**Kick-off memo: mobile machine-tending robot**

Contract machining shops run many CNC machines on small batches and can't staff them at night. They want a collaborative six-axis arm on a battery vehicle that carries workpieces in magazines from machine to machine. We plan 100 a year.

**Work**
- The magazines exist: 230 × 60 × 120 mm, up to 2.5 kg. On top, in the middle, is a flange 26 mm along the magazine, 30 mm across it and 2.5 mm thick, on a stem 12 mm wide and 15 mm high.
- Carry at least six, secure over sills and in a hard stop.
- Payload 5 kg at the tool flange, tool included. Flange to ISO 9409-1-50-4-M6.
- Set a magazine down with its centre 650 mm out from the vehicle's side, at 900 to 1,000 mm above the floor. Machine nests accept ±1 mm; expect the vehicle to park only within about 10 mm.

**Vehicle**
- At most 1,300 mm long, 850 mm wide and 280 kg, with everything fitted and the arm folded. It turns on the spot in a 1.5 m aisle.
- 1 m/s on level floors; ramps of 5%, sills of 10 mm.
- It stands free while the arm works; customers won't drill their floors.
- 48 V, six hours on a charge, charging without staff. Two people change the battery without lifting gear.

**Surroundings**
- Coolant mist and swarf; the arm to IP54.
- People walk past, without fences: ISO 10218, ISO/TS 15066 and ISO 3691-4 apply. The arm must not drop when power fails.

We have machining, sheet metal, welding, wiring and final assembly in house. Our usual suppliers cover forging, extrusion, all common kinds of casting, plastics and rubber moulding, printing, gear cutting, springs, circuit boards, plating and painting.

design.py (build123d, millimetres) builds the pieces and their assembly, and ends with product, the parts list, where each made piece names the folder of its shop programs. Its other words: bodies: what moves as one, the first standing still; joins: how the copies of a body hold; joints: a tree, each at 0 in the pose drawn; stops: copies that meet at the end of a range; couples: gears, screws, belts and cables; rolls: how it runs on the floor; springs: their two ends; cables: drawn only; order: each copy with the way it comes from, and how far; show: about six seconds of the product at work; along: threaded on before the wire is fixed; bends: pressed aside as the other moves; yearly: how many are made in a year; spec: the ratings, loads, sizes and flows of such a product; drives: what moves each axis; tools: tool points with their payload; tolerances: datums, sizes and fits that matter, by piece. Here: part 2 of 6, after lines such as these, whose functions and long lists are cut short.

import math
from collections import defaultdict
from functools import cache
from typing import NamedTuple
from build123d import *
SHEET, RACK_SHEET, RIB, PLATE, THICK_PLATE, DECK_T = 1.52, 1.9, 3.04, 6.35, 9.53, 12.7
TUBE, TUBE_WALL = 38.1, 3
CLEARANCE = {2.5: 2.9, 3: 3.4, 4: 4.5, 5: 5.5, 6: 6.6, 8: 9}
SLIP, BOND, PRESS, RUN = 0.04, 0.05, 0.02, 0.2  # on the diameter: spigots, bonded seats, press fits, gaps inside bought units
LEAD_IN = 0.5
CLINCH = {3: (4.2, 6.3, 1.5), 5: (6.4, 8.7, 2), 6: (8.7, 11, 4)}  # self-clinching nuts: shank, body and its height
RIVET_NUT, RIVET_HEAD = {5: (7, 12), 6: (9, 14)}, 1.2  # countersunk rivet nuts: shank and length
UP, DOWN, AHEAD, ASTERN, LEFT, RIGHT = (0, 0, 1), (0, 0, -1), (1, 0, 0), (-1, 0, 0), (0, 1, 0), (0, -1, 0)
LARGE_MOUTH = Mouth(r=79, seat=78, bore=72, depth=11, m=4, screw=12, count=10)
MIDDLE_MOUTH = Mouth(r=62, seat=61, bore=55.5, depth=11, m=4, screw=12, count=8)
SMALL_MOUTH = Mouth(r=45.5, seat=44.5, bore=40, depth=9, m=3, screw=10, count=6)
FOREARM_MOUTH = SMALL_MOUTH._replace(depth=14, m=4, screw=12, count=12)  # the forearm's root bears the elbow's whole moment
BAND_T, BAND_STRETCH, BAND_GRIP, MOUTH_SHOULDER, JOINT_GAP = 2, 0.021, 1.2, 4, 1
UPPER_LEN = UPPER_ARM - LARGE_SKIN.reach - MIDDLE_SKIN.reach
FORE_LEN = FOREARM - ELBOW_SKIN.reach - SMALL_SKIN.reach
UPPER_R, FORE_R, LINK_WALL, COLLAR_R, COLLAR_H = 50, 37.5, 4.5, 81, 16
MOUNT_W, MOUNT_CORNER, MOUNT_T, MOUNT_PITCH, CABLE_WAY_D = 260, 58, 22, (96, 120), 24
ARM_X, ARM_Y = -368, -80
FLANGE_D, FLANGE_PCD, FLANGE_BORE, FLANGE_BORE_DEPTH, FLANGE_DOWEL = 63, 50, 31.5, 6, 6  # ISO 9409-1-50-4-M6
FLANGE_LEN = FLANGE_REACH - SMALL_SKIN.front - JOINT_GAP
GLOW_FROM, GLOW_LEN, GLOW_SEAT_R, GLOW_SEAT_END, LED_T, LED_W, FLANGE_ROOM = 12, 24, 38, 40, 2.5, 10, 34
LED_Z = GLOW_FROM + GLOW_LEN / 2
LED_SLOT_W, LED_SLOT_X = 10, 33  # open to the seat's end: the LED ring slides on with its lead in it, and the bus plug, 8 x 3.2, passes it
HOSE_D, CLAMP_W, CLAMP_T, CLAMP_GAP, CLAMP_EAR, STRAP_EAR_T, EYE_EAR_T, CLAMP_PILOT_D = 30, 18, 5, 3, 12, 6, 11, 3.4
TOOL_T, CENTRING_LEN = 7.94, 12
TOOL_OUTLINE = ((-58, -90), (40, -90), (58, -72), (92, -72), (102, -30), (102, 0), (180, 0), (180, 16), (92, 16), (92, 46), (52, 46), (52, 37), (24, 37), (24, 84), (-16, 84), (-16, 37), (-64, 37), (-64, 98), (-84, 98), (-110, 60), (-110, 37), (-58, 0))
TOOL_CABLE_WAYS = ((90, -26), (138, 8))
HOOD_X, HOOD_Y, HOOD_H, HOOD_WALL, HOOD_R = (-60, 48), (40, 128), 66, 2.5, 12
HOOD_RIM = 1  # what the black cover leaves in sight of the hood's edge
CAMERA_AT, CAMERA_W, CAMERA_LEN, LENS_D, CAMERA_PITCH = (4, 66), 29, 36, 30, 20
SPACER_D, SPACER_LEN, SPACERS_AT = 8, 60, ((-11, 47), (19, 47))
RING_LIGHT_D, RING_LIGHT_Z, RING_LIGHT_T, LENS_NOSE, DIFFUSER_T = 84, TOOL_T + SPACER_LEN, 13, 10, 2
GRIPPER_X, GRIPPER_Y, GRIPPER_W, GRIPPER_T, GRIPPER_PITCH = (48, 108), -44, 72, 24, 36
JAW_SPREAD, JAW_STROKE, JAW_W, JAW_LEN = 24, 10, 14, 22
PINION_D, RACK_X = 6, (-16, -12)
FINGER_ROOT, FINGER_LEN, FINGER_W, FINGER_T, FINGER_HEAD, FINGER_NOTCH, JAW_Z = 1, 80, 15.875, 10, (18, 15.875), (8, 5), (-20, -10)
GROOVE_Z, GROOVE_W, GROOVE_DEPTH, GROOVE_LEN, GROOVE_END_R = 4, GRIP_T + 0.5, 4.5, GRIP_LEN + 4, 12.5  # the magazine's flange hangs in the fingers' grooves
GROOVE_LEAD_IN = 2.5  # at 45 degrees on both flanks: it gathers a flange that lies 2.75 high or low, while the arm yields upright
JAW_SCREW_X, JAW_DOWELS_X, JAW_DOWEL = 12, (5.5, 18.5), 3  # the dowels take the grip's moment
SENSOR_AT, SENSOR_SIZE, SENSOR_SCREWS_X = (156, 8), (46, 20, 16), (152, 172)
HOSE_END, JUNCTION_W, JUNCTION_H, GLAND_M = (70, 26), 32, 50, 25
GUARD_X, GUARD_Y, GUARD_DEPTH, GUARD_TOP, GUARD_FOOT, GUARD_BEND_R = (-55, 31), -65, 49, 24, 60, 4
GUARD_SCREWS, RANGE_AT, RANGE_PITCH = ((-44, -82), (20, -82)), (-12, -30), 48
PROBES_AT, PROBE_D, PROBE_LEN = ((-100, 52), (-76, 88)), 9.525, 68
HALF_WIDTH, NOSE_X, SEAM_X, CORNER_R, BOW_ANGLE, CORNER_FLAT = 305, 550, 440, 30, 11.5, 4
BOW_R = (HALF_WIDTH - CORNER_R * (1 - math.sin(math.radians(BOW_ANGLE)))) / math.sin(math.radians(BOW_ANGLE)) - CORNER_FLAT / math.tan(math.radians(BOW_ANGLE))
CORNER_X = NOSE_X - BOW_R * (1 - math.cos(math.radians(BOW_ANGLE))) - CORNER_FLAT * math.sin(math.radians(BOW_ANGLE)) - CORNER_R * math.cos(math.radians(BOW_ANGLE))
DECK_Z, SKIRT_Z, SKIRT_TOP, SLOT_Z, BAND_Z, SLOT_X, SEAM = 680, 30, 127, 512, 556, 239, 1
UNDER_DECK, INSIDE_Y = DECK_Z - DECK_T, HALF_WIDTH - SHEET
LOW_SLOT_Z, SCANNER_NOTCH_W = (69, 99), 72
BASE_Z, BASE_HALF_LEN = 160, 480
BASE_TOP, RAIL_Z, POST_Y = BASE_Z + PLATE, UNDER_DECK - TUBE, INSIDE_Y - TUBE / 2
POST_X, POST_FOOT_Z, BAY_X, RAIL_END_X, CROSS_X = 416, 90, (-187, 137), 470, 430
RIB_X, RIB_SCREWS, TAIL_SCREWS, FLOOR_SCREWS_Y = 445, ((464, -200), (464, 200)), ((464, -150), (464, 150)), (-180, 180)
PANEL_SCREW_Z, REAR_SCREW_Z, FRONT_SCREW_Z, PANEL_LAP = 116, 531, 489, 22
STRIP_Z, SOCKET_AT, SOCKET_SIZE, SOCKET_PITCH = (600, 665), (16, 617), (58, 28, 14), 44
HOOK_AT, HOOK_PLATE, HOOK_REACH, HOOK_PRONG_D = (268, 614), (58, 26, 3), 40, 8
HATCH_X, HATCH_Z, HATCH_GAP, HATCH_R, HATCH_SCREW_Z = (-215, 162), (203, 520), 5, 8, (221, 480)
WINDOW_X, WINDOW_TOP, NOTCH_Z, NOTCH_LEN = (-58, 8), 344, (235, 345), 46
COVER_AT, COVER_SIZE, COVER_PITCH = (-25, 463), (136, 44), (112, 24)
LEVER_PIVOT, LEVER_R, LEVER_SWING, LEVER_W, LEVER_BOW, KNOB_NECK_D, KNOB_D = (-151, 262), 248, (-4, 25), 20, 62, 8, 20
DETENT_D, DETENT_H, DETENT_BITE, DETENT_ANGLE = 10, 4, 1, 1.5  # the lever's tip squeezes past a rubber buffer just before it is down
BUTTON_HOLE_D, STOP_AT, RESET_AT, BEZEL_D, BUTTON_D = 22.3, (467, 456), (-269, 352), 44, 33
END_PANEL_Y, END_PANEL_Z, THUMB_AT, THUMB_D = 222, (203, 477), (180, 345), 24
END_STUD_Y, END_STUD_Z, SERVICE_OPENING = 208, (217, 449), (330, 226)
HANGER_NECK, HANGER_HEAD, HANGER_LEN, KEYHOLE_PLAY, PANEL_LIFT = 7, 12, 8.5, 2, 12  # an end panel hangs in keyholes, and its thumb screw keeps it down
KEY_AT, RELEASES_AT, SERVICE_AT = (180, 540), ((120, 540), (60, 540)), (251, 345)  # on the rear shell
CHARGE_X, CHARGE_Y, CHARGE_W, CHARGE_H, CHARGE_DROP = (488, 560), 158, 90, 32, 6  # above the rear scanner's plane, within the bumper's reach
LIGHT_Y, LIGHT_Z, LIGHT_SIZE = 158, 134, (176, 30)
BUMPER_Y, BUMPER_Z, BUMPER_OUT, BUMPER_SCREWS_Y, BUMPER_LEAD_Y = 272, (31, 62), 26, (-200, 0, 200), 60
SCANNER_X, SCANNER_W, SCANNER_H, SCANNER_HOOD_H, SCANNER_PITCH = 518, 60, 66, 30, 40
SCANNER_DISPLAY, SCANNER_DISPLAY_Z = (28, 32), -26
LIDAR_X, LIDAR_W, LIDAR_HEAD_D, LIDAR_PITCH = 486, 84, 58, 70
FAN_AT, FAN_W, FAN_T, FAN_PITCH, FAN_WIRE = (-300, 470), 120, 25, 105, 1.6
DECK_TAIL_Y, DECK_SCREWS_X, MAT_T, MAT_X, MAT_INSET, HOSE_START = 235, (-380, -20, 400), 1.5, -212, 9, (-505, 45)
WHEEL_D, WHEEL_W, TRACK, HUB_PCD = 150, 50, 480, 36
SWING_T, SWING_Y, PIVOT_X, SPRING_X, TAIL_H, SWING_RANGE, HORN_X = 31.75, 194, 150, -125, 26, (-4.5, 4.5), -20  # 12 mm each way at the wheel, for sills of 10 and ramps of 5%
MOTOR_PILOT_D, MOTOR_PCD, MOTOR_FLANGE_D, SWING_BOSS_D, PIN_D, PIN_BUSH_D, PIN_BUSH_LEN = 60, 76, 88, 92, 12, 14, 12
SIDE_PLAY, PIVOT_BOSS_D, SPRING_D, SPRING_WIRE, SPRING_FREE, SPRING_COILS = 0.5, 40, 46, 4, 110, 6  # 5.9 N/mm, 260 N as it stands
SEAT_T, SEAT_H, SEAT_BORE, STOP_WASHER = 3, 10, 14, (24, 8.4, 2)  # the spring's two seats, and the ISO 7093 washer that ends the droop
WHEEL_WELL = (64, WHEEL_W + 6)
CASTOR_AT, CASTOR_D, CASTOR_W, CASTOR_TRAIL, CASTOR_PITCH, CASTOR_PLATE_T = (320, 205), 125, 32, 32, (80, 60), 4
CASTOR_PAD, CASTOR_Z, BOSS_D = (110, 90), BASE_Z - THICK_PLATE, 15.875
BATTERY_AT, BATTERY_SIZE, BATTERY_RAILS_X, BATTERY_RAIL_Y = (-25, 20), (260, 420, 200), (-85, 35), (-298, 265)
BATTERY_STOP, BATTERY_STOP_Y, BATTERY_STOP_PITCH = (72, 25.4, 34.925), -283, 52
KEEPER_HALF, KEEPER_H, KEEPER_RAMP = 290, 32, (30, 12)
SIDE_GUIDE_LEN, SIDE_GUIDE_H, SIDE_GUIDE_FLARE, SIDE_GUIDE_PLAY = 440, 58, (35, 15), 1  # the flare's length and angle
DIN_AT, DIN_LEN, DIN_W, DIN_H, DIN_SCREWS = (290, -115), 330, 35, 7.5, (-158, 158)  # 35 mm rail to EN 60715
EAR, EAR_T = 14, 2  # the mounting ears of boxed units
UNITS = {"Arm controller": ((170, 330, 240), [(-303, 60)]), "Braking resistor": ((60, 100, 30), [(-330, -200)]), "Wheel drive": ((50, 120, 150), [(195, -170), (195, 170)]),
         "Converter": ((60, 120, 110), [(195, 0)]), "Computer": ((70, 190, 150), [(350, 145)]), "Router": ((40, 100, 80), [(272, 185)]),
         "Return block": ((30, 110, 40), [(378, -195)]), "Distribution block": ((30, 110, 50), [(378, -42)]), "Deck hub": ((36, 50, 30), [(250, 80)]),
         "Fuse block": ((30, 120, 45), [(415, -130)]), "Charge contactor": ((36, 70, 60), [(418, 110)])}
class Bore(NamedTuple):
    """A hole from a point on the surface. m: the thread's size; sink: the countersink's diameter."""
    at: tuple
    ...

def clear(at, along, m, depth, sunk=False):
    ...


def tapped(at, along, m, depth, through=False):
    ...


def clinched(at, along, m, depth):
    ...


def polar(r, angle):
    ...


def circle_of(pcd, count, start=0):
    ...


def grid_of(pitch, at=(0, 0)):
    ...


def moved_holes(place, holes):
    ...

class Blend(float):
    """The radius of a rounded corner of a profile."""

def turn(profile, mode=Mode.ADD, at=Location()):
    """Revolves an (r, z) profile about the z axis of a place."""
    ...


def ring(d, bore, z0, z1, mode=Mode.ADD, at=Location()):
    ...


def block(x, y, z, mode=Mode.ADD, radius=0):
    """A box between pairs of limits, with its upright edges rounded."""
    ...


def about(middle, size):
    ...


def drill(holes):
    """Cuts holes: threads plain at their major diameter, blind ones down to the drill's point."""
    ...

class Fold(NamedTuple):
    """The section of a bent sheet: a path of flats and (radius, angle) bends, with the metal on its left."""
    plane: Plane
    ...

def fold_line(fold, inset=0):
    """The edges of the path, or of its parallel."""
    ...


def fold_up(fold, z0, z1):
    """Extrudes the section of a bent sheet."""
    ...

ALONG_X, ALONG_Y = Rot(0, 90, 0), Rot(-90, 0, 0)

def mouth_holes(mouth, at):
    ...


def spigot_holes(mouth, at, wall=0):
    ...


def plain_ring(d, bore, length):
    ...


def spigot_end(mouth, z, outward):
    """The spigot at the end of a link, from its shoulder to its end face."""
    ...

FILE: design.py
def upper_arm_profile():
    low, high, bore, wide = LARGE_MOUTH, MIDDLE_MOUTH, UPPER_R - LINK_WALL, LARGE_MOUTH.bore - 9
    return [(wide, 0.5 - low.depth), *spigot_end(low, 0, -1)[::-1], (COLLAR_R, 0), (COLLAR_R, COLLAR_H, Blend(3)), (UPPER_R + 13, COLLAR_H + 3, Blend(10)), (UPPER_R, COLLAR_H + 21, Blend(30)),
            (UPPER_R, UPPER_LEN - 9, Blend(12)), (high.seat + BAND_T, UPPER_LEN - 5, Blend(2)), (high.seat + BAND_T, UPPER_LEN), *spigot_end(high, UPPER_LEN, 1),
            (bore, UPPER_LEN + high.depth - 0.5), (bore, COLLAR_H + 16, Blend(30)), (wide, COLLAR_H - 8, Blend(8))]


def upper_arm_holes():
    return [*spigot_holes(LARGE_MOUTH, Rot(180, 0, 0), 9), *spigot_holes(MIDDLE_MOUTH, Pos(0, 0, UPPER_LEN), MIDDLE_MOUTH.bore - UPPER_R + LINK_WALL)]


def make_upper_arm():
    with BuildPart() as part:
        turn(upper_arm_profile())
        drill(upper_arm_holes())
    return part.part


def forearm_profile():
    bore, collar = FORE_R - LINK_WALL, SMALL_MOUTH.seat + BAND_T
    root, tip = ([(bore, 0.5 - m.depth), *spigot_end(m, 0, -1)[::-1], (collar, 0), (collar, 5, Blend(3)), (FORE_R, 13, Blend(16))] for m in (FOREARM_MOUTH, SMALL_MOUTH))
    return root + [(p[0], FORE_LEN - p[1], *p[2:]) for p in tip[::-1]]


def forearm_holes():
    wall = SMALL_MOUTH.bore - FORE_R + LINK_WALL
    return [*spigot_holes(FOREARM_MOUTH, Rot(180, 0, 0), wall), *spigot_holes(SMALL_MOUTH, Pos(0, 0, FORE_LEN), wall)]


def make_forearm():
    with BuildPart() as part:
        turn(forearm_profile())
        drill(forearm_holes())
    return part.part


def tool_flange_profile():
    """A solid floor behind the centring bore closes the arm."""
    m = SMALL_MOUTH
    return [(m.bore, 0, LEAD_IN), (m.seat, 0), (m.seat, m.depth), (m.r, m.depth), (m.r, GLOW_FROM), (GLOW_SEAT_R, GLOW_FROM), (GLOW_SEAT_R, GLOW_SEAT_END, 2), (FLANGE_D / 2, GLOW_SEAT_END),
            (FLANGE_D / 2, FLANGE_LEN, LEAD_IN), (FLANGE_BORE / 2, FLANGE_LEN, LEAD_IN), (FLANGE_BORE / 2, FLANGE_LEN - FLANGE_BORE_DEPTH), (0, FLANGE_LEN - FLANGE_BORE_DEPTH),
            (0, FLANGE_ROOM), (GLOW_SEAT_R - 4, FLANGE_ROOM), (GLOW_SEAT_R - 4, m.depth), (m.bore, m.depth)]


FLANGE_BOLTS, FLANGE_PIN = circle_of(FLANGE_PCD, 4, 45), (FLANGE_PCD / 2, 0)


def tool_flange_holes():
    return [*(tapped((x, y, FLANGE_LEN), DOWN, 6, 10) for x, y in FLANGE_BOLTS), Bore((*FLANGE_PIN, FLANGE_LEN), DOWN, FLANGE_DOWEL, 7, through=False, reamed=True),
            *mouth_holes(SMALL_MOUTH, Location())]


def make_tool_flange():
    with BuildPart() as part:
        turn(tool_flange_profile())
        with BuildSketch(Plane.YZ.offset(LED_SLOT_X)):
            SlotCenterPoint((0, GLOW_SEAT_END), (0, LED_Z), LED_SLOT_W)
        extrude(amount=GLOW_SEAT_R, mode=Mode.SUBTRACT)
        drill(tool_flange_holes())
    return part.part


def make_light_ring():
    """Bedded in sealant all round. Its key fills the open end of the flange's slot"""
    seat, step = GLOW_SEAT_R + 0.1, (GLOW_LEN + LED_W) / 2 + 1
    with BuildPart() as part:
        turn([(seat + LED_T + 0.5, 0), (SMALL_MOUTH.r, 0), (SMALL_MOUTH.r, GLOW_LEN, 3), (seat, GLOW_LEN), (seat, step), (seat + LED_T + 0.5, step)])
        for x, end in ((seat + 1, GLOW_LEN), (seat - 2, GLOW_SEAT_END - GLOW_FROM)):
            block((LED_SLOT_X + RUN, x), about(0, LED_SLOT_W - 2 * RUN), (step, end))
    return part.part


def eye_offset(r):
    return r + CLAMP_T + HOSE_D / 2 + 1


def clamp_screws(r):
    return [(CLAMP_GAP / 2, side * (r + CLAMP_T + CLAMP_EAR / 2), 0) for side in (-1, 1)]


def clamp_half(r, eye):
    """Half of a collar that two screws draw shut on a link; one half carries the eye, in which the hose slides."""
    ear = EYE_EAR_T if eye else STRAP_EAR_T
    with BuildPart() as part:
        with BuildSketch():
            Circle(r + CLAMP_T)
            Rectangle(CLAMP_GAP + 2 * ear, 2 * (r + CLAMP_T + CLAMP_EAR))
            if eye:
                with Locations((eye_offset(r), 0)):
                    Circle(HOSE_D / 2 + CLAMP_T)
                    Circle(HOSE_D / 2 + 1.5, mode=Mode.SUBTRACT)
            Circle(r, mode=Mode.SUBTRACT)
            split(bisect_by=Plane.YZ.offset(CLAMP_GAP / 2))
        extrude(amount=CLAMP_W / 2, both=True)
        drill([Bore(p, AHEAD, CLAMP_PILOT_D if eye else CLEARANCE[4], ear) for p in clamp_screws(r)])
    return part.part


# ---------------------------------------------------------------- tool
CAMERA_SCREWS = [(CAMERA_AT[0] + side * CAMERA_PITCH / 2, CAMERA_AT[1]) for side in (-1, 1)]
GRIPPER_SCREWS = [(GRIPPER_X[0] + 26, GRIPPER_Y + side * GRIPPER_PITCH / 2) for side in (-1, 1)]
SENSOR_SCREWS = [(x, SENSOR_AT[1]) for x in SENSOR_SCREWS_X]
RANGE_SCREWS = [(RANGE_AT[0] + side * RANGE_PITCH / 2, RANGE_AT[1]) for side in (-1, 1)]


def tool_plate_holes():
    passing = [(FLANGE_BOLTS, 6), (CAMERA_SCREWS, 3), (SPACERS_AT, 4), (GRIPPER_SCREWS, 4), (PROBES_AT, 4)]
    return [*(clear((x, y, TOOL_T), DOWN, m, TOOL_T) for places, m in passing for x, y in places), *(tapped((x, y, TOOL_T), DOWN, 4, TOOL_T, through=True) for x, y in GUARD_SCREWS),
            *(clear((x, y, TOOL_T), DOWN, 3, TOOL_T, sunk=True) for x, y in SENSOR_SCREWS),  # sunk, for they pass over the magazine
            *(Bore((x, y, TOOL_T), DOWN, 6.6, TOOL_T) for x, y in TOOL_CABLE_WAYS), Bore((*FLANGE_PIN, TOOL_T), DOWN, FLANGE_DOWEL - PRESS, TOOL_T, reamed=True)]


def make_tool_plate():
    with BuildPart() as part:
        with BuildSketch() as outline:
            Polygon(*TOOL_OUTLINE, align=None)
            fillet(outline.vertices(), 3.5)
            Circle(FLANGE_BORE / 2, mode=Mode.SUBTRACT)
            with Locations(HOSE_END):
                Circle(GLAND_M / 2 + 0.25, mode=Mode.SUBTRACT)
        extrude(amount=TOOL_T, dir=UP)
        drill(tool_plate_holes())
    return part.part


def centring_ring_profile():
    r = (FLANGE_BORE - SLIP) / 2
    return [(10, 0, 0.3), (r, 0, LEAD_IN), (r, CENTRING_LEN, LEAD_IN), (10, CENTRING_LEN, 0.3)]


def make_centring_ring():
    with BuildPart() as part:
        turn(centring_ring_profile())
    return part.part


def make_camera_hood():
    inner = [(a + HOOD_WALL, b - HOOD_WALL) for a, b in (HOOD_X, HOOD_Y)]
    with BuildPart() as part:
        block(HOOD_X, HOOD_Y, (-HOOD_WALL, HOOD_H), radius=HOOD_R)
        fillet(part.edges().group_by(Axis.Z)[0], 2)
        block(*inner, (0, HOOD_H), Mode.SUBTRACT, HOOD_R - HOOD_WALL)
        block(about(CAMERA_AT[0], 42), about(HOOD_Y[0], 10), (0, HOOD_H - 12), Mode.SUBTRACT)  # lets the plate and the cables in
        drill([clear((x, y, -HOOD_WALL), UP, m, HOOD_WALL) for places, m in ((CAMERA_SCREWS, 3), (SPACERS_AT, 4)) for x, y in places])
    return part.part


def make_hood_cover():
    """It lies between the hood's edge and the ring light, and the spacers locate it."""
    with BuildPart() as part:
        with BuildSketch():
            with Locations((sum(HOOD_X) / 2, sum(HOOD_Y) / 2)):
                RectangleRounded(*(b - a - 2 * HOOD_RIM for a, b in (HOOD_X, HOOD_Y)), HOOD_R - HOOD_RIM)
            with Locations(CAMERA_AT):
                Circle(LENS_D / 2 + 1, mode=Mode.SUBTRACT)
            with Locations(*SPACERS_AT):
                Circle((SPACER_D + RUN) / 2, mode=Mode.SUBTRACT)
        extrude(amount=RACK_SHEET)
    return part.part


def camera_holes():
    return [tapped((x, y, TOOL_T), UP, 3, 8) for x, y in CAMERA_SCREWS]


def make_camera():
    with BuildPart() as part:
        block(about(CAMERA_AT[0], CAMERA_W), about(CAMERA_AT[1], CAMERA_W), (TOOL_T, TOOL_T + CAMERA_LEN), radius=2)
        ring(LENS_D, 0, TOOL_T + CAMERA_LEN, RING_LIGHT_Z + LENS_NOSE, at=Pos(*CAMERA_AT))
        drill(camera_holes())
    return part.part


def ring_light_holes():
    return [tapped((x - CAMERA_AT[0], y - CAMERA_AT[1], 0), UP, 4, RING_LIGHT_T, through=True) for x, y in SPACERS_AT]


def make_ring_light():
    with BuildPart() as part:
        ring(RING_LIGHT_D, LENS_D + 2, 0, RING_LIGHT_T)
        drill(ring_light_holes())
    return part.part


def make_diffuser():
    return plain_ring(RING_LIGHT_D - 2, LENS_D + 4, DIFFUSER_T)


def gripper_holes():
    return [tapped((x, y, 0), DOWN, 4, 10) for x, y in GRIPPER_SCREWS]


def make_gripper():
    with BuildPart() as part:
        block(GRIPPER_X, about(GRIPPER_Y, GRIPPER_W), (-GRIPPER_T, 0), radius=3)
        for side in (-1, 1):
            ends = [GRIPPER_Y + side * y for y in (JAW_SPREAD - JAW_STROKE - JAW_W / 2, JAW_SPREAD + JAW_W / 2)]
            block((GRIPPER_X[1] - 12, GRIPPER_X[1]), ends, (JAW_Z[0] - 0.05, JAW_Z[1] + 0.05), Mode.SUBTRACT)
            block((GRIPPER_X[1] - 12, GRIPPER_X[1] - 7), ends, (JAW_Z[0] - 2.05, JAW_Z[1] + 2.05), Mode.SUBTRACT)
        block((GRIPPER_X[1] + RACK_X[0] - 0.05, GRIPPER_X[1] + RACK_X[1]), about(GRIPPER_Y, 2 * JAW_SPREAD + JAW_W), (JAW_Z[0] - 2.05, JAW_Z[1] + 2.05), Mode.SUBTRACT)
        ring(3.05, 0, RACK_X[0] - 8.05, RACK_X[0], Mode.SUBTRACT, Pos(GRIPPER_X[1], GRIPPER_Y, sum(JAW_Z) / 2) * ALONG_X)
        drill(gripper_holes())
    return part.part


def make_gripper_jaw():
    with BuildPart() as part:
        block((-11.95, JAW_LEN), about(0, JAW_W), JAW_Z)
        block((-11.95, -7.05), about(0, JAW_W), (JAW_Z[0] - 2, JAW_Z[1] + 2))
        rack = (sum(JAW_Z) / 2 + (PINION_D + RUN) / 2, JAW_Z[1] + 2)
        block((RACK_X[0], RACK_X[1] - 0.05), (-JAW_W / 2, JAW_SPREAD + 3), rack)
        block((RACK_X[0], -11), about(0, JAW_W), rack)
        drill([clear((JAW_SCREW_X, 0, JAW_Z[0]), UP, 4, JAW_Z[1] - JAW_Z[0]), *(Bore((x, 0, JAW_Z[0]), UP, JAW_DOWEL + PRESS, JAW_Z[1] - JAW_Z[0]) for x in JAW_DOWELS_X)])
    return part.part


def make_gripper_pinion():
    with BuildPart() as part:
        turn([(0, RACK_X[0] - 8), (1.5, RACK_X[0] - 8), (1.5, RACK_X[0]), (PINION_D / 2, RACK_X[0]), (PINION_D / 2, RACK_X[1] - 0.05), (0, RACK_X[1] - 0.05)])
    return part.part


def finger_holes():
    return [tapped((JAW_SCREW_X, 0, FINGER_T), DOWN, 4, FINGER_T, through=True), *(Bore((x, 0, FINGER_T), DOWN, JAW_DOWEL - PRESS, FINGER_T, reamed=True) for x in JAW_DOWELS_X)]


def make_finger():
    start, (head, height) = FINGER_ROOT, FINGER_HEAD
    tip, mouth = start + FINGER_LEN, GROOVE_W / 2 + GROOVE_LEAD_IN
    with BuildPart() as part:
        block((start, tip), about(0, FINGER_W), (0, FINGER_T))
        block((tip - head, tip), about(0, FINGER_W), (0, height))
        block((tip - head, tip), about(0, FINGER_NOTCH[0]), (height - FINGER_NOTCH[1], height), Mode.SUBTRACT)
        with BuildSketch(Plane.XY.offset(GROOVE_Z)):
            with Locations(*((tip, side * (FINGER_W / 2 - GROOVE_DEPTH + GROOVE_END_R)) for side in (-1, 1))):
                SlotCenterToCenter(2 * GROOVE_LEN, 2 * GROOVE_END_R)
        extrude(amount=GROOVE_W, mode=Mode.SUBTRACT)
        for y in about(0, FINGER_W):
            end = Pos(tip - GROOVE_LEN, y, GROOVE_Z + GROOVE_W / 2)
            with BuildSketch(Plane(end * Plane.YZ.location)):
                RegularPolygon(mouth, 4)
            extrude(amount=GROOVE_LEN, mode=Mode.SUBTRACT)
            turn([(0, -mouth), (mouth, 0), (0, mouth)], Mode.SUBTRACT, end * ALONG_Y)
        drill(finger_holes())
    return part.part


def part_sensor_holes():
    return [tapped((x, y, 0), DOWN, 3, 7) for x, y in SENSOR_SCREWS]


def make_part_sensor():
    with BuildPart() as part:
        block(about(SENSOR_AT[0], SENSOR_SIZE[0]), about(SENSOR_AT[1], SENSOR_SIZE[1]), (-SENSOR_SIZE[2], 0), radius=3)
        fillet(part.edges().group_by(Axis.Z)[0], 2)
        drill(part_sensor_holes())
    return part.part


def make_junction_box():
    with BuildPart() as part:
        block(about(0, JUNCTION_W), about(0, JUNCTION_W), (0, JUNCTION_H), radius=4)
        ring(GLAND_M, 0, 0, 14, Mode.SUBTRACT)
    return part.part


def make_hose_gland():
    with BuildPart() as part:
        with BuildSketch():
            RegularPolygon(18, 6, major_radius=False)
        extrude(amount=6)
        turn([(0, -14), (GLAND_M / 2, -14, 1), (GLAND_M / 2, 0), (18, 0), (18, 20, 1), (0, 20)])
        turn([(0, -14), (9, -14), (9, 4), (HOSE_D / 2 + 0.5, 4), (HOSE_D / 2 + 0.5, 20), (0, 20)], Mode.SUBTRACT)
    return part.part


GUARD_FOLD = Fold(Plane.YZ, (GUARD_Y - GUARD_TOP, TOOL_T), 0, (GUARD_TOP - GUARD_BEND_R - RIB, (GUARD_BEND_R + RIB, 90), GUARD_DEPTH - 2 * GUARD_BEND_R - 2 * RIB, (GUARD_BEND_R, -90), GUARD_FOOT - GUARD_BEND_R), RIB)
GUARD_FLOOR = TOOL_T + GUARD_DEPTH - RIB


def make_sensor_bracket():
    with BuildPart() as part:
        fold_up(GUARD_FOLD, *GUARD_X)
        levels = part.edges().filter_by(Axis.Z).group_by(Axis.Y)
        fillet(levels[0] + levels[-1], 4)
        drill([*(clear((x, y, TOOL_T), UP, 4, RIB) for x, y in GUARD_SCREWS), *(clear((x, y, GUARD_FLOOR), UP, 3, RIB) for x, y in RANGE_SCREWS), Bore((*RANGE_AT, GUARD_FLOOR), UP, 30, RIB),
               *(Bore((RANGE_AT[0] + side * 22, GUARD_Y, TOOL_T + GUARD_DEPTH / 2), RIGHT, 20, RIB) for side in (-1, 1))])
    return part.part


def range_sensor_holes():
    return [tapped((x, y, GUARD_FLOOR), DOWN, 3, 7) for x, y in RANGE_SCREWS]


def make_range_sensor():
    with BuildPart() as part:
        block(about(RANGE_AT[0], RANGE_PITCH + 10), about(RANGE_AT[1], 24), (GUARD_FLOOR - 22, GUARD_FLOOR), radius=3)
        ring(18, 0, GUARD_FLOOR, GUARD_FLOOR + 9, at=Pos(*RANGE_AT))
        drill(range_sensor_holes())
    return part.part


def probe_profile():
    return [(0, 0), (PROBE_D / 2, 0, 0.3), (PROBE_D / 2, PROBE_LEN - 7), (2, PROBE_LEN), (0, PROBE_LEN)]


PROBE_HOLE = tapped((0, 0, 0), UP, 4, 10)


def make_locating_pin():
    with BuildPart() as part:
        turn(probe_profile())
        drill([PROBE_HOLE])
    return part.part


# ---------------------------------------------------------------- frame
def tube(length, holes=()):
    with BuildPart() as part:
        with BuildSketch():
            RectangleRounded(TUBE, TUBE, TUBE_WALL + 0.5)
            RectangleRounded(TUBE - 2 * TUBE_WALL, TUBE - 2 * TUBE_WALL, 0.5, mode=Mode.SUBTRACT)
        extrude(amount=length)
        if holes:
            drill(holes)
    return part.part


def nut_holes(m, places):
    """For rivet nuts."""
    return [Bore((-TUBE / 2, 0, z), AHEAD, RIVET_NUT[m][0], TUBE_WALL, sink=RIVET_NUT[m][0] + 2 * (RIVET_HEAD + 0.1)) for z in places]


def inner_holes(m, places):
    """The screw's head passes one wall and bears on the inside of the other."""
    return [h for z in places for h in (clear((-TUBE / 2, 0, z), AHEAD, m, TUBE_WALL), Bore((TUBE / 2, 0, z), ASTERN, 2 * m, TUBE_WALL))]


SPAN, RAIL_FROM = 2 * POST_Y - TUBE, -POST_X - TUBE / 2
BATTERY_SCREWS = [(x, BATTERY_AT[1] - (BATTERY_SIZE[1] + EAR) / 2) for x in BATTERY_RAILS_X]
# Each tube's length and holes; the holes enter its -x face
TUBES = {"Rear post": (RAIL_Z - POST_FOOT_Z, nut_holes(5, [z - POST_FOOT_Z for z in (PANEL_SCREW_Z, REAR_SCREW_Z)])),
         "Front post": (SLOT_Z - RIB - POST_FOOT_Z, nut_holes(5, [z - POST_FOOT_Z for z in (PANEL_SCREW_Z, FRONT_SCREW_Z)])),
         "Bay post": (RAIL_Z - BASE_TOP, nut_holes(6, [z - BASE_TOP for z in HATCH_SCREW_Z])),
         "Top rail": (RAIL_END_X - RAIL_FROM, nut_holes(6, [x - RAIL_FROM for x in DECK_SCREWS_X])),
         "Arm rail": (SPAN, [Bore((-TUBE / 2, 0, SPAN / 2 + ARM_Y + y), AHEAD, math.ceil(BOSS_D), TUBE) for y in about(0, MOUNT_PITCH[1])]),
         "Cross rail": (SPAN, inner_holes(5, [SPAN / 2 + y for y in FLOOR_SCREWS_Y])),
         "Battery rail": (BATTERY_RAIL_Y[1] - BATTERY_RAIL_Y[0], nut_holes(6, [BATTERY_SCREWS[0][1] - BATTERY_RAIL_Y[0]]))}
BOSS_HOLE = tapped((0, 0, TUBE), DOWN, 8, 20)


def make_arm_boss():
    """Welded through both walls of an arm rail, so that the arm's bolts clamp solid metal."""
    with BuildPart() as part:
        ring(BOSS_D, 0, 0, TUBE)
        drill([BOSS_HOLE])
    return part.part


def castor_pad_holes():
    return [tapped((x, y, THICK_PLATE), DOWN, 8, THICK_PLATE, through=True) for x, y in grid_of(CASTOR_PITCH)]


def make_castor_pad():
    with BuildPart() as part:
        block(about(0, CASTOR_PAD[0]), about(0, CASTOR_PAD[1]), (0, THICK_PLATE), radius=8)
        drill(castor_pad_holes())
    return part.part


def make_battery_hook():
    """The battery's far ear slides under it, so that the battery is changed through the hatch alone. x = 0 is the battery's far face."""
    with BuildPart() as part:
        with BuildSketch():
            Polygon((2, 6), (6, 3.6), (EAR + 1, 3.6), (EAR + 1, 0), (33, 0), (33, 6), (25, 14), (2, 14), align=None)
        extrude(amount=PLATE, dir=UP)
    return part.part


SIDE_GUIDE_FOLD = Fold(Plane.XY, (0, 0), 0, (SIDE_GUIDE_LEN, (4 + RIB, SIDE_GUIDE_FLARE[1]), SIDE_GUIDE_FLARE[0]), RIB)


def make_battery_guide():
    with BuildPart() as part:
        fold_up(SIDE_GUIDE_FOLD, *about(0, SIDE_GUIDE_H))
    return part.part


def make_battery_keeper():
    """On edge, from the near bay post to the far one. It holds the battery's peg down over the whole draw, so that the battery can't tip out."""
    with BuildPart() as part:
        with BuildSketch() as outline:
            Polygon((KEEPER_RAMP[0] - KEEPER_HALF, 0), (KEEPER_HALF, 0), (KEEPER_HALF, KEEPER_H), (-KEEPER_HALF, KEEPER_H), (-KEEPER_HALF, KEEPER_RAMP[1]), align=None)
            fillet(outline.vertices(), 3)
        extrude(amount=THICK_PLATE, dir=UP)
    return part.part


BATTERY_STOP_SCREWS = [(x, 0) for x in about(0, BATTERY_STOP_PITCH)]


def make_battery_stop():
    """Between the rails' ends, where the drawn battery's weight keeps the keel behind it. Two people take the battery by its grips and tilt it up 4 degrees to pass."""
    return bar(*BARS["Battery stop"])


def ears_of(size, at=(0, 0)):
    return [(at[0], at[1] + side * (size[1] + EAR) / 2) for side in (-1, 1)]


CASTORS = grid_of((2 * CASTOR_AT[0], 2 * CASTOR_AT[1]))
DIN_HOLES = [(DIN_AT[0], DIN_AT[1] + y) for y in DIN_SCREWS]
BASE_CABLE_WAYS = ((135, -60), (135, 60), (-425, 0), (425, 0))


def base_plate_holes():
    threads = [(8, [(SPRING_X, side * SWING_Y) for side in (-1, 1)]), (6, [(side * x, y) for side in (-1, 1) for x, y in RIB_SCREWS]),
               (5, [(BATTERY_AT[0] + x, BATTERY_STOP_Y) for x, y in BATTERY_STOP_SCREWS]),
               (4, [p for size, places in UNITS.values() for at in places for p in ears_of(size, at)] + DIN_HOLES)]
    return [tapped((x, y, PLATE), DOWN, m, PLATE, through=True) for m, places in threads for x, y in places]


def make_base_plate():
    with BuildPart() as part:
        with BuildSketch():
            RectangleRounded(2 * BASE_HALF_LEN, 2 * INSIDE_Y - 4, 15)
            with Locations(*grid_of((2 * POST_X, 2 * POST_Y))):
                Rectangle(TUBE + 0.4, TUBE, mode=Mode.SUBTRACT)
            with GridLocations(0, TRACK, 1, 2):
                RectangleRounded(*WHEEL_WELL, 6, mode=Mode.SUBTRACT)
            with Locations(*BASE_CABLE_WAYS):
                Circle(CABLE_WAY_D / 2, mode=Mode.SUBTRACT)
        extrude(amount=PLATE)
        drill(base_plate_holes())
    return part.part


PIVOT_HOLE = Bore((0, 0, THICK_PLATE), DOWN, PIN_D, THICK_PLATE, reamed=True)


def make_pivot_lug():
    rise = BASE_Z - WHEEL_D / 2
    with BuildPart() as part:
        with BuildSketch():
            with BuildLine():
                Polyline((-PIVOT_BOSS_D / 2, 0), (-40, rise), (40, rise), (PIVOT_BOSS_D / 2, 0))
                ThreePointArc((PIVOT_BOSS_D / 2, 0), (0, -PIVOT_BOSS_D / 2 + 2), (-PIVOT_BOSS_D / 2, 0))
            make_face()
        extrude(amount=THICK_PLATE, dir=UP)
        drill([PIVOT_HOLE])
    return part.part


# ---------------------------------------------------------------- running gear
MOTOR_SCREWS, HUB_SCREWS = circle_of(MOTOR_PCD, 4), circle_of(HUB_PCD, 4, 45)
HORN_TOP = (BASE_Z - WHEEL_D / 2 - (PIVOT_X - HORN_X) * math.sin(math.radians(SWING_RANGE[1]))) / math.cos(math.radians(SWING_RANGE[1]))
DROOP = (TAIL_H / 2 + (PIVOT_X - SPRING_X + STOP_WASHER[0] / 2) * math.sin(math.radians(-SWING_RANGE[0]))) / math.cos(math.radians(SWING_RANGE[0]))  # of the stop washer, under the pivot

PIN_GRIP = SWING_T + 2 * SIDE_PLAY + 2 * THICK_PLATE


def swing_arm_holes():
    return [*(tapped((x, y, SWING_T), DOWN, 6, SWING_T, through=True) for x, y in MOTOR_SCREWS), Bore((PIVOT_X, 0, SWING_T), DOWN, PIN_BUSH_D - 0.03, SWING_T, reamed=True),
            Bore((SPRING_X, TAIL_H / 2, SWING_T / 2), RIGHT, SEAT_BORE, TAIL_H)]


def make_swing_arm():
    with BuildPart() as part:
        with BuildSketch() as outline:
            Polygon((SPRING_X - 25, -TAIL_H / 2), (SPRING_X + 25, -TAIL_H / 2), (0, -30), (PIVOT_X, -PIVOT_BOSS_D / 2 + 4), (PIVOT_X, PIVOT_BOSS_D / 2 - 4), (0, 30), (SPRING_X + 25, TAIL_H / 2), (SPRING_X - 25, TAIL_H / 2), align=None)
            Circle(SWING_BOSS_D / 2)
            Polygon((HORN_X, 0), (-HORN_X, 0), (HORN_X + 20, HORN_TOP), (HORN_X, HORN_TOP), align=None)
            with Locations((PIVOT_X, 0)):
                Circle(PIVOT_BOSS_D / 2)
            offset(amount=9)
            offset(amount=-9)
            Circle(MOTOR_PILOT_D / 2, mode=Mode.SUBTRACT)
        extrude(amount=SWING_T, dir=UP)
        drill(swing_arm_holes())
    return part.part


def pivot_pin_profile():
    r, groove = (PIN_D - SLIP) / 2, PIN_GRIP + 0.3
    return [(0, -4), (9, -4, LEAD_IN), (9, 0), (r, 0), (r, groove), (5, groove), (5, groove + 1.3), (r, groove + 1.3), (r, groove + 5, 1), (0, groove + 5)]  # groove for DIN 6799 size 10


def make_pivot_pin():
    with BuildPart() as part:
        turn(pivot_pin_profile())
    return part.part


def spring_seat_profile():
    spigot = SPRING_D / 2 - SPRING_WIRE - 0.5
    return [(SEAT_BORE / 2, 0), (SPRING_D / 2, 0, 0.3), (SPRING_D / 2, SEAT_T), (spigot, SEAT_T), (spigot, SEAT_H, 1), (SEAT_BORE / 2, SEAT_H)]


def make_spring_seat():
    with BuildPart() as part:
        turn(spring_seat_profile())
    return part.part


def make_e_clip():
    with BuildPart() as part:
        ring(20, 10, 0, 1.2)
        block((3, 11), (-4.2, 4.2), (0, 1.2), Mode.SUBTRACT)
    return part.part


HUB_Z = TRACK / 2 - SWING_Y + SWING_T / 2 - 6


def make_gearmotor():
    """Its flange face is z = 0, and the output points to +z."""
    with BuildPart() as part:
        turn([(0, -62), (32, -62), (32, -8), (MOTOR_FLANGE_D / 2, -8), (MOTOR_FLANGE_D / 2, 0), ((MOTOR_PILOT_D - SLIP) / 2, 0), ((MOTOR_PILOT_D - SLIP) / 2, SWING_T, 1), (25, SWING_T), (25, 10), (0, 10)])
        block(about(0, 60), about(0, 60), (-168, -62), radius=12)
        drill([clear((x, y, -8), UP, 6, 8) for x, y in MOTOR_SCREWS])
    return part.part


def hub_holes():
    return [tapped((x, y, HUB_Z), DOWN, 6, 14) for x, y in HUB_SCREWS]


def make_gearmotor_output():
    with BuildPart() as part:
        turn([(0, 10.1), (25 - RUN / 2, 10.1), (25 - RUN / 2, HUB_Z), (10, HUB_Z), (10, HUB_Z + 6, LEAD_IN), (0, HUB_Z + 6)])
        drill(hub_holes())
    return part.part


def make_drive_wheel():
    w = WHEEL_W / 2
    with BuildPart() as part:
        turn([(10.05, -6), (48, -6), (52, -w), (WHEEL_D / 2, -w, 4), (WHEEL_D / 2, w, 4), (52, w), (48, 4), (10.05, 4)])
        drill([clear((x, y, 4), DOWN, 6, 10) for x, y in HUB_SCREWS])
    return part.part


def make_castor_plate():
    with BuildPart() as part:
        block(about(0, CASTOR_PITCH[0] + 22), about(0, CASTOR_PITCH[1] + 22), (-CASTOR_PLATE_T, 0), radius=10)
        turn([(0, -CASTOR_PLATE_T), (8, -CASTOR_PLATE_T), (8, -16), (16, -16), (16, -20), (0, -20)])
        drill([clear((x, y, 0), DOWN, 8, CASTOR_PLATE_T) for x, y in grid_of(CASTOR_PITCH)])
    return part.part


CASTOR_DROP = CASTOR_Z - CASTOR_D / 2


def make_castor_fork():
    with BuildPart() as part:
        ring(70, 16.1, -15.95, -CASTOR_PLATE_T - 0.05)
        for side in (-1, 1):
            with BuildSketch(Plane.XZ.offset(side * (CASTOR_W / 2 + 2.5))):
                Polygon((-CASTOR_TRAIL - 14, -CASTOR_DROP - 8), (-CASTOR_TRAIL + 8, -CASTOR_DROP - 14), (27, -15), (-27, -15), align=None)
            extrude(amount=2, both=True)
        ring(12, 0, -CASTOR_W / 2 - 6.5, CASTOR_W / 2 + 6.5, at=Pos(-CASTOR_TRAIL, 0, -CASTOR_DROP) * ALONG_Y)
    return part.part


def make_castor_wheel():
    w = CASTOR_W / 2
    with BuildPart() as part:
        turn([(6.05, -w), (16, -w), (20, -6), (42, -6), (46, -w), (CASTOR_D / 2, -w, 4), (CASTOR_D / 2, w, 4), (46, w), (42, 6), (20, 6), (16, w), (6.05, w)])
    return part.part


# ---------------------------------------------------------------- body
def end_fold(x):
    """From x on the near side, round the nose, to x on the far side."""
    corner = (CORNER_R, 90 - BOW_ANGLE)
    return Fold(Plane.XY, (x, -HALF_WIDTH), 0, (CORNER_X - x, corner, CORNER_FLAT, (BOW_R, 2 * BOW_ANGLE), CORNER_FLAT, corner, CORNER_X - x), SHEET)


def plan(x, inset):
    """The vehicle's outline ahead of x."""
    edges = fold_line(end_fold(x), inset)
    with BuildSketch() as outline:
        with BuildLine():
            add(edges)
            Line(edges[0] @ 0, edges[-1] @ 1)
        make_face()
    return outline.sketch


def on_bow(y, z, out=0):
    """A place on the nose, with z pointing out and y up."""
    angle = math.degrees(math.asin(y / BOW_R))
    return Pos(NOSE_X - BOW_R, 0, z) * Rot(0, 0, angle) * Plane.YZ.offset(BOW_R + out).location


SHELL_FOLD, BAND_FOLD = end_fold(SEAM_X + SEAM), end_fold(-SEAM_X)
STUDS_AT, BUMPER_SCREWS = [(side * END_STUD_Y, z) for side in (-1, 1) for z in END_STUD_Z], [(y, sum(BUMPER_Z) / 2) for y in BUMPER_SCREWS_Y]


CHARGE_SCREWS, CHARGE_Z = [(CHARGE_X[0] + 17, y) for y in about(CHARGE_Y, CHARGE_W - 30)], BASE_TOP - CHARGE_DROP - CHARGE_H / 2


def bow_holes(d, places, out=0):
    return [h for y, z in places for h in moved_holes(on_bow(y, z, out), [Bore((0, 0, 0), DOWN, d, SHEET)])]


def rolled_shell(front):
    with BuildPart() as part:
        fold_up(SHELL_FOLD, LOW_SLOT_Z[0], SLOT_Z if front else UNDER_DECK)
        block((CORNER_X - 3, NOSE_X + 5), about(0, 2 * HALF_WIDTH + 10), LOW_SLOT_Z, Mode.SUBTRACT)
        block((CORNER_X, NOSE_X + 5), about(0, SCANNER_NOTCH_W), (LOW_SLOT_Z[0], BASE_TOP - 2), Mode.SUBTRACT)
        with BuildSketch(Plane.YZ.offset(CORNER_X)):
            with Locations((0, sum(END_PANEL_Z) / 2)):
                RectangleRounded(*SERVICE_OPENING, 10)
            if front:
                with Locations((-LIGHT_Y, LIGHT_Z), (LIGHT_Y, LIGHT_Z)):
                    SlotOverall(*LIGHT_SIZE)
            else:
                with Locations((CHARGE_Y, CHARGE_Z)):
                    RectangleRounded(CHARGE_W + 3, CHARGE_H + 3, 2)
        extrude(amount=NOSE_X, mode=Mode.SUBTRACT)
        drill([*(Bore((STOP_AT[0], side * HALF_WIDTH, STOP_AT[1]), (0, -side, 0), BUTTON_HOLE_D, SHEET) for side in (-1, 1)),
               *bow_holes(BUTTON_HOLE_D, [] if front else [KEY_AT, *RELEASES_AT, SERVICE_AT])])
        with BuildSketch(*(Plane(on_bow(y, z, 1)) for y, z in STUDS_AT)):
            with Locations((0, (KEYHOLE_PLAY / 2 + PANEL_LIFT) / 2)):
                SlotCenterToCenter(PANEL_LIFT - KEYHOLE_PLAY / 2, HANGER_NECK + KEYHOLE_PLAY, rotation=90)
            with Locations((0, PANEL_LIFT)):
                Circle(HANGER_HEAD / 2 + KEYHOLE_PLAY)
        extrude(amount=-SHEET - 2, mode=Mode.SUBTRACT)
    return part.part


def shell_holes():
    return bow_holes(CLINCH[6][0], [THUMB_AT])


def end_shell(front):
    with BuildPart() as part:
        add(rolled_shell(front))
        drill(shell_holes())
    return part.part


def make_apron():
    """The strip under the scanner's slot; its seams with the shell are dressed flush."""
    with BuildPart() as part:
        fold_up(SHELL_FOLD, SKIRT_Z, LOW_SLOT_Z[0])
        drill([h for y, z in (*BUMPER_SCREWS, (BUMPER_LEAD_Y, sum(BUMPER_Z) / 2)) for h in moved_holes(on_bow(y, z), [clear((0, 0, 0), DOWN, 4, SHEET)])])
    return part.part


def make_front_shell():
    return end_shell(front=True)


def make_rear_shell():
    return end_shell(front=False)


PANEL_ANGLE = math.degrees(math.asin(END_PANEL_Y / BOW_R))
END_PANEL_FOLD = Fold(Plane.XY, (NOSE_X - BOW_R + polar(BOW_R + SHEET, PANEL_ANGLE)[0], -polar(BOW_R + SHEET, PANEL_ANGLE)[1]), 90 - PANEL_ANGLE, ((BOW_R + SHEET, 2 * PANEL_ANGLE),), SHEET)


def stud_holes():
    return bow_holes(4, STUDS_AT, SHEET)


def rolled_end_panel():
    with BuildPart() as part:
        fold_up(END_PANEL_FOLD, *END_PANEL_Z)
        drill(bow_holes(CLEARANCE[6] + 1, [THUMB_AT], SHEET))
    return part.part


def make_end_panel():
    with BuildPart() as part:
        add(rolled_end_panel())
        drill(stud_holes())
    return part.part


def hanger_profile():
    neck = SHEET + 0.2
    return [(0, 0), (HANGER_NECK / 2, 0), (HANGER_NECK / 2, neck), (HANGER_HEAD / 2, neck, 0.8), (HANGER_HEAD / 2, HANGER_LEN, 0.8), (0, HANGER_LEN)]


HANGER_HOLE = tapped((0, 0, 0), UP, 4, HANGER_LEN, through=True)


def make_panel_hanger():
    with BuildPart() as part:
        turn(hanger_profile())
        drill([HANGER_HOLE])
    return part.part


def make_thumb_screw():
    with BuildPart() as part:
        turn([(0, -10), (3, -10, 0.7), (3, 0), (THUMB_D / 2, 0, 0.5), (THUMB_D / 2, 5, 0.5), (0, 5)])
    return part.part


SOCKET_SCREWS, HOOK_SCREWS = ([(x + side * SOCKET_PITCH / 2, z) for side in (-1, 1)] for x, z in (SOCKET_AT, HOOK_AT))


def make_band():
    with BuildPart() as part:
        fold_up(BAND_FOLD, BAND_Z, UNDER_DECK)
        drill([Bore((x, side * HALF_WIDTH, z), (0, -side, 0), d, SHEET) for side in (-1, 1) for (x, z), d in [*((p, CLEARANCE[4]) for p in SOCKET_SCREWS + HOOK_SCREWS), (SOCKET_AT, 14)]])
    return part.part


def make_rub_strip():
    with BuildPart() as part:
        with BuildSketch():
            with Locations((0, sum(STRIP_Z) / 2)):
                RectangleRounded(2 * CORNER_X - 4, STRIP_Z[1] - STRIP_Z[0], 2)
            with Locations(*SOCKET_SCREWS, *HOOK_SCREWS):
                Circle(CLEARANCE[4] / 2, mode=Mode.SUBTRACT)
            with Locations(SOCKET_AT):
                Circle(7, mode=Mode.SUBTRACT)
        extrude(amount=SHEET)
    return part.part


CEILING_FOLD = Fold(Plane.XZ, (SLOT_X, SLOT_Z + SEAM), 90, (BAND_Z - SLOT_Z - SEAM - 2, (2, -90), NOSE_X - SLOT_X), SHEET)


def make_slot_ceiling():
    with BuildPart() as part:
        fold_up(CEILING_FOLD, -HALF_WIDTH, HALF_WIDTH)
        extrude(plan(0, SHEET), DECK_Z, dir=UP, mode=Mode.INTERSECT)
    return part.part


def slot_floor_holes():
    return [clinched((POST_X, y, RIB), DOWN, 5, RIB) for y in FLOOR_SCREWS_Y]


LIDAR_SCREWS = grid_of((LIDAR_PITCH, LIDAR_PITCH), (LIDAR_X, 0))


def make_slot_floor():
    with BuildPart() as part:
        with BuildSketch():
            add(plan(SLOT_X - SHEET, SHEET))
            with Locations((LIDAR_X, 0)):
                Circle(LIDAR_HEAD_D / 2 + 1, mode=Mode.SUBTRACT)
            with Locations(*LIDAR_SCREWS):
                Circle(CLEARANCE[4] / 2, mode=Mode.SUBTRACT)
        extrude(amount=RIB, dir=UP)
        drill(slot_floor_holes())
    return part.part


SCANNER_SCREWS = [(SCANNER_X, side * SCANNER_PITCH / 2) for side in (-1, 1)]


def end_rib_holes():
    return [clinched((x, y, RIB), DOWN, 6, RIB) for x, y in TAIL_SCREWS]


def make_end_rib():
    with BuildPart() as part:
        with BuildSketch():
            add(plan(RIB_X, SHEET))
            for d, places in ((CLEARANCE[6], RIB_SCREWS), (CLEARANCE[4], SCANNER_SCREWS + CHARGE_SCREWS), (GLAND_M + 5, [(-HOSE_START[0], side * HOSE_START[1]) for side in (-1, 1)])):
                with Locations(*places):
                    Circle(d / 2, mode=Mode.SUBTRACT)
        extrude(amount=RIB, dir=UP)
        drill(end_rib_holes())
    return part.part


LOW_SCREWS, HIGH_SCREWS = [(-POST_X, PANEL_SCREW_Z), (POST_X, PANEL_SCREW_Z)], [(-POST_X, REAR_SCREW_Z), (POST_X, FRONT_SCREW_Z)]
PANEL_HOLE_D = 6.5  # room for the welded frame's scatter under an M5 button head
HATCH_MIDDLE, HATCH_SIZE = (sum(HATCH_X) / 2, sum(HATCH_Z) / 2), (HATCH_X[1] - HATCH_X[0], HATCH_Z[1] - HATCH_Z[0])
HATCH_SCREWS, FAN_SCREWS = [(x, z) for x in BAY_X for z in HATCH_SCREW_Z], grid_of((FAN_PITCH, FAN_PITCH), FAN_AT)


def side_panel(near):
    low, high = SKIRT_TOP - PANEL_LAP, BAND_Z - SEAM
    with BuildPart() as part:
        with BuildSketch():
            Polygon((-SEAM_X, low), (SEAM_X, low), (SEAM_X, SLOT_Z), (SLOT_X, SLOT_Z), (SLOT_X, high), (-SEAM_X, high), align=None)
            with Locations(*LOW_SCREWS, *HIGH_SCREWS):
                Circle(PANEL_HOLE_D / 2, mode=Mode.SUBTRACT)
            if near:
                with Locations(HATCH_MIDDLE):
                    RectangleRounded(HATCH_SIZE[0] + 2 * HATCH_GAP, HATCH_SIZE[1] + 2 * HATCH_GAP, HATCH_R + HATCH_GAP, mode=Mode.SUBTRACT)
                with Locations(RESET_AT):
                    Circle(BUTTON_HOLE_D / 2, mode=Mode.SUBTRACT)
            else:  # the fan's grille and the air's inlet
                with Locations(FAN_AT, (-FAN_AT[0], FAN_AT[1] - 170)), GridLocations(0, 11, 1, 9):
                    SlotOverall(90, 6, mode=Mode.SUBTRACT)
                with Locations(*FAN_SCREWS):
                    Circle(CLEARANCE[4] / 2, mode=Mode.SUBTRACT)
        extrude(amount=SHEET, dir=UP)
    return part.part


def make_skirt():
    with BuildPart() as part:
        with BuildSketch():
            with Locations((0, (SKIRT_Z + SKIRT_TOP) / 2)):
                RectangleRounded(2 * SEAM_X, SKIRT_TOP - SKIRT_Z, 2)
            with Locations(*LOW_SCREWS):
                Circle(PANEL_HOLE_D / 2, mode=Mode.SUBTRACT)
        extrude(amount=SHEET)
    return part.part


COVER_SCREWS = grid_of(COVER_PITCH, COVER_AT)
DETENT_AT = tuple(Vector(*LEVER_PIVOT) + Vector(*polar(LEVER_R + (LEVER_W + DETENT_D) / 2 - DETENT_BITE, DETENT_ANGLE)))[:2]


def hatch_holes():
    return [*(clinched((x, z, SHEET), DOWN, 3, SHEET) for x, z in COVER_SCREWS), Bore((*LEVER_PIVOT, SHEET), DOWN, 5, SHEET), Bore((*DETENT_AT, SHEET), DOWN, 4, SHEET)]


def make_hatch():
    with BuildPart() as part:
        with BuildSketch():
            with Locations(HATCH_MIDDLE):
                RectangleRounded(*HATCH_SIZE, HATCH_R)
            with Locations((sum(WINDOW_X) / 2, HATCH_Z[0])):
                RectangleRounded(WINDOW_X[1] - WINDOW_X[0], 2 * (WINDOW_TOP - HATCH_Z[0]), 2, mode=Mode.SUBTRACT)
            with Locations(*((x, z) for x in HATCH_X for z in NOTCH_Z)):
                Rectangle(8, NOTCH_LEN, mode=Mode.SUBTRACT)
            SlotArc(Edge.make_circle(LEVER_R, Plane((*LEVER_PIVOT, 0)), *LEVER_SWING), KNOB_NECK_D + 1, mode=Mode.SUBTRACT)
            with Locations(COVER_AT):
                RectangleRounded(COVER_PITCH[0] - 16, COVER_PITCH[1] + 4, 3, mode=Mode.SUBTRACT)
            with Locations(*HATCH_SCREWS):
                Circle(PANEL_HOLE_D / 2 + 0.5, mode=Mode.SUBTRACT)
        extrude(amount=SHEET, dir=UP)
        drill(hatch_holes())
    return part.part


def make_cover_plate():
    with BuildPart() as part:
        with BuildSketch():
            RectangleRounded(*COVER_SIZE, 3)
            with Locations(*grid_of(COVER_PITCH)):
                Circle(CLEARANCE[3] / 2, mode=Mode.SUBTRACT)
        extrude(amount=SHEET)
    return part.part


def make_lock_lever():
    """Down, its bow stands in front of the battery's plug."""
    with BuildPart() as part:
        with BuildSketch():
            SlotArc(Edge.make_three_point_arc((0, 0), (LEVER_R / 2, LEVER_BOW), (LEVER_R, 0)), LEVER_W)
            Circle(2.65, mode=Mode.SUBTRACT)
            with Locations((LEVER_R, 0)):
                Circle(CLEARANCE[4] / 2, mode=Mode.SUBTRACT)
        extrude(amount=RIB, dir=UP)
    return part.part


def knob_profile():
    neck = SHEET + 1.5
    return [(0, 0), (KNOB_NECK_D / 2, 0), (KNOB_NECK_D / 2, neck), (KNOB_D / 2, neck, 0.3), (KNOB_D / 2, neck + 12, 2), (0, neck + 12)]


KNOB_HOLE = tapped((0, 0, 0), UP, 4, 8.5)


def make_lock_knob():
    with BuildPart() as part:
        turn(knob_profile())
        drill([KNOB_HOLE])
    return part.part


def bow_ring(out0, out1, z0, z1, half, mode=Mode.ADD):
    """A piece of the ring that runs along the nose."""
    angle = math.degrees(math.asin(half / BOW_R))
    with BuildSketch(Plane(Pos(NOSE_X - BOW_R, 0, 0) * Rot(0, 0, -angle) * Plane.XZ.location)) as section:
        with Locations((BOW_R + (out0 + out1) / 2, (z0 + z1) / 2)):
            RectangleRounded(out1 - out0, z1 - z0, 5) if out1 - out0 > 20 else Rectangle(out1 - out0, z1 - z0)
    return revolve(section.sketch, Axis((NOSE_X - BOW_R, 0, 0), UP), 2 * angle, mode=mode)


def make_light_lens():
    """Drawn at the middle of the nose; its flange is bonded behind the shell, and it holds the lamp."""
    length, height = LIGHT_SIZE
    with BuildPart() as part:
        bow_ring(-SHEET - 1, 1.5, -height, height, length)
        with BuildSketch(Plane.YZ.offset(CORNER_X)):
            SlotOverall(length - 1, height - 1)
        extrude(amount=NOSE_X, mode=Mode.INTERSECT)
        bow_ring(-SHEET - 2.5, -SHEET, -height / 2 - 6, height / 2 + 6, length / 2 + 6)
        block((NOSE_X - 9, NOSE_X - 5), about(0, length - 20), about(0, 16))
        block((NOSE_X - 6, NOSE_X - 3.9), about(0, length - 20), about(0, 16))
    return part.part


def make_light_bar():
    with BuildPart() as part:
        block((NOSE_X - 15, NOSE_X - 9), about(0, LIGHT_SIZE[0] - 24), about(0, 12))
    return part.part


def bumper_holes():
    return [h for y, z in BUMPER_SCREWS for h in moved_holes(on_bow(y, z), [tapped((0, 0, 0), UP, 4, 9)])]


def make_bumper():
    with BuildPart() as part:
        bow_ring(0, BUMPER_OUT, *BUMPER_Z, BUMPER_Y)
        drill(bumper_holes())
    return part.part


def scanner_holes():
    return [tapped((x - SCANNER_X, y, 0), DOWN, 4, 9) for x, y in SCANNER_SCREWS]


def make_safety_scanner():
    with BuildPart() as part:
        block(about(0, SCANNER_W), about(0, SCANNER_W), (-SCANNER_H, 0), radius=8)
        block(about(SCANNER_W / 2, 2), about(0, SCANNER_DISPLAY[0]), about(SCANNER_DISPLAY_Z, SCANNER_DISPLAY[1]), Mode.SUBTRACT)
        drill(scanner_holes())
    return part.part


def make_scanner_hood():
    with BuildPart() as part:
        turn([(0, -SCANNER_H - SCANNER_HOOD_H), (22, -SCANNER_H - SCANNER_HOOD_H, 3), (28, -SCANNER_H), (0, -SCANNER_H)])
    return part.part


def lidar_holes():
    return [tapped((x - LIDAR_X, y, 0), DOWN, 4, 9) for x, y in LIDAR_SCREWS]


def make_lidar():
    with BuildPart() as part:
        block(about(0, LIDAR_W), about(0, LIDAR_W), (-60, 0), radius=6)
        turn([(0, 0), (LIDAR_HEAD_D / 2, 0), (LIDAR_HEAD_D / 2, 10), (LIDAR_HEAD_D / 2 - 4, 42, 2), (0, 42)])
        drill(lidar_holes())
    return part.part


BEZEL_T, BUTTON_THREAD = 3, 22


def panel_device(head_h):
    """A button, switch or socket for a 22 mm hole; z = 0 is the face of its bezel."""
    with BuildPart() as part:
        turn([(0, -44), (9.5, -44), (9.5, -18), (BUTTON_THREAD / 2, -18), (BUTTON_THREAD / 2, 0), (BUTTON_D / 2, 0), (BUTTON_D / 2, head_h, 2), (0, head_h + 1)])
    return part.part


def make_bezel():
    with BuildPart() as part:
        turn([(BUTTON_HOLE_D / 2, 0), (BEZEL_D / 2, 0), (BEZEL_D / 2, BEZEL_T + 2, 1), (BUTTON_D / 2 + 1, BEZEL_T + 2), (BUTTON_D / 2 + 1, BEZEL_T), (BUTTON_HOLE_D / 2, BEZEL_T)])
    return part.part


def flush_device(keyed):
    with BuildPart() as part:
        turn([(0, -40), (9.5, -40), (9.5, -14), (BUTTON_THREAD / 2, -14), (BUTTON_THREAD / 2, 0), (15, 0), (15, 4, 1.5), (0, 4)])
        if keyed:
            block(about(0, 2), about(0, 10), (1, 4), Mode.SUBTRACT)
        else:
            ring(21, 20, 1, 4, Mode.SUBTRACT)
    return part.part


def make_key_switch():
    return flush_device(keyed=True)


def make_release_button():
    return flush_device(keyed=False)


def make_service_socket():
    with BuildPart() as part:
        turn([(0, -30), (9.5, -30), (9.5, -14), (BUTTON_THREAD / 2, -14), (BUTTON_THREAD / 2, 0), (15, 0), (15, 4, 1), (9, 4), (9, 14), (0, 14)])
    return part.part


def make_socket():
    with BuildPart() as part:
        block(about(0, SOCKET_SIZE[0]), about(0, SOCKET_SIZE[1]), (0, 4), radius=3)
        block(about(0, SOCKET_PITCH - 12), about(0, SOCKET_SIZE[1]), (0, SOCKET_SIZE[2]), radius=3)
        drill([clear((x - SOCKET_AT[0], 0, 4), DOWN, 4, 4) for x, z in SOCKET_SCREWS])
    return part.part


def make_cable_hook():
    length, width, thickness = HOOK_PLATE
    with BuildPart() as part:
        block(about(0, length), about(0, width), (0, thickness), radius=3)
        for x in (-10, 10):
            turn([(0, thickness), (HOOK_PRONG_D / 2, thickness), (HOOK_PRONG_D / 2, HOOK_REACH - 4), (HOOK_PRONG_D / 2 + 2, HOOK_REACH - 4), (HOOK_PRONG_D / 2 + 2, HOOK_REACH, 1), (0, HOOK_REACH)], at=Pos(x, 0))
        drill([clear((x - HOOK_AT[0], 0, thickness), DOWN, 4, thickness) for x, z in HOOK_SCREWS])
    return part.part


FAN_CORNERS = grid_of((FAN_PITCH, FAN_PITCH))
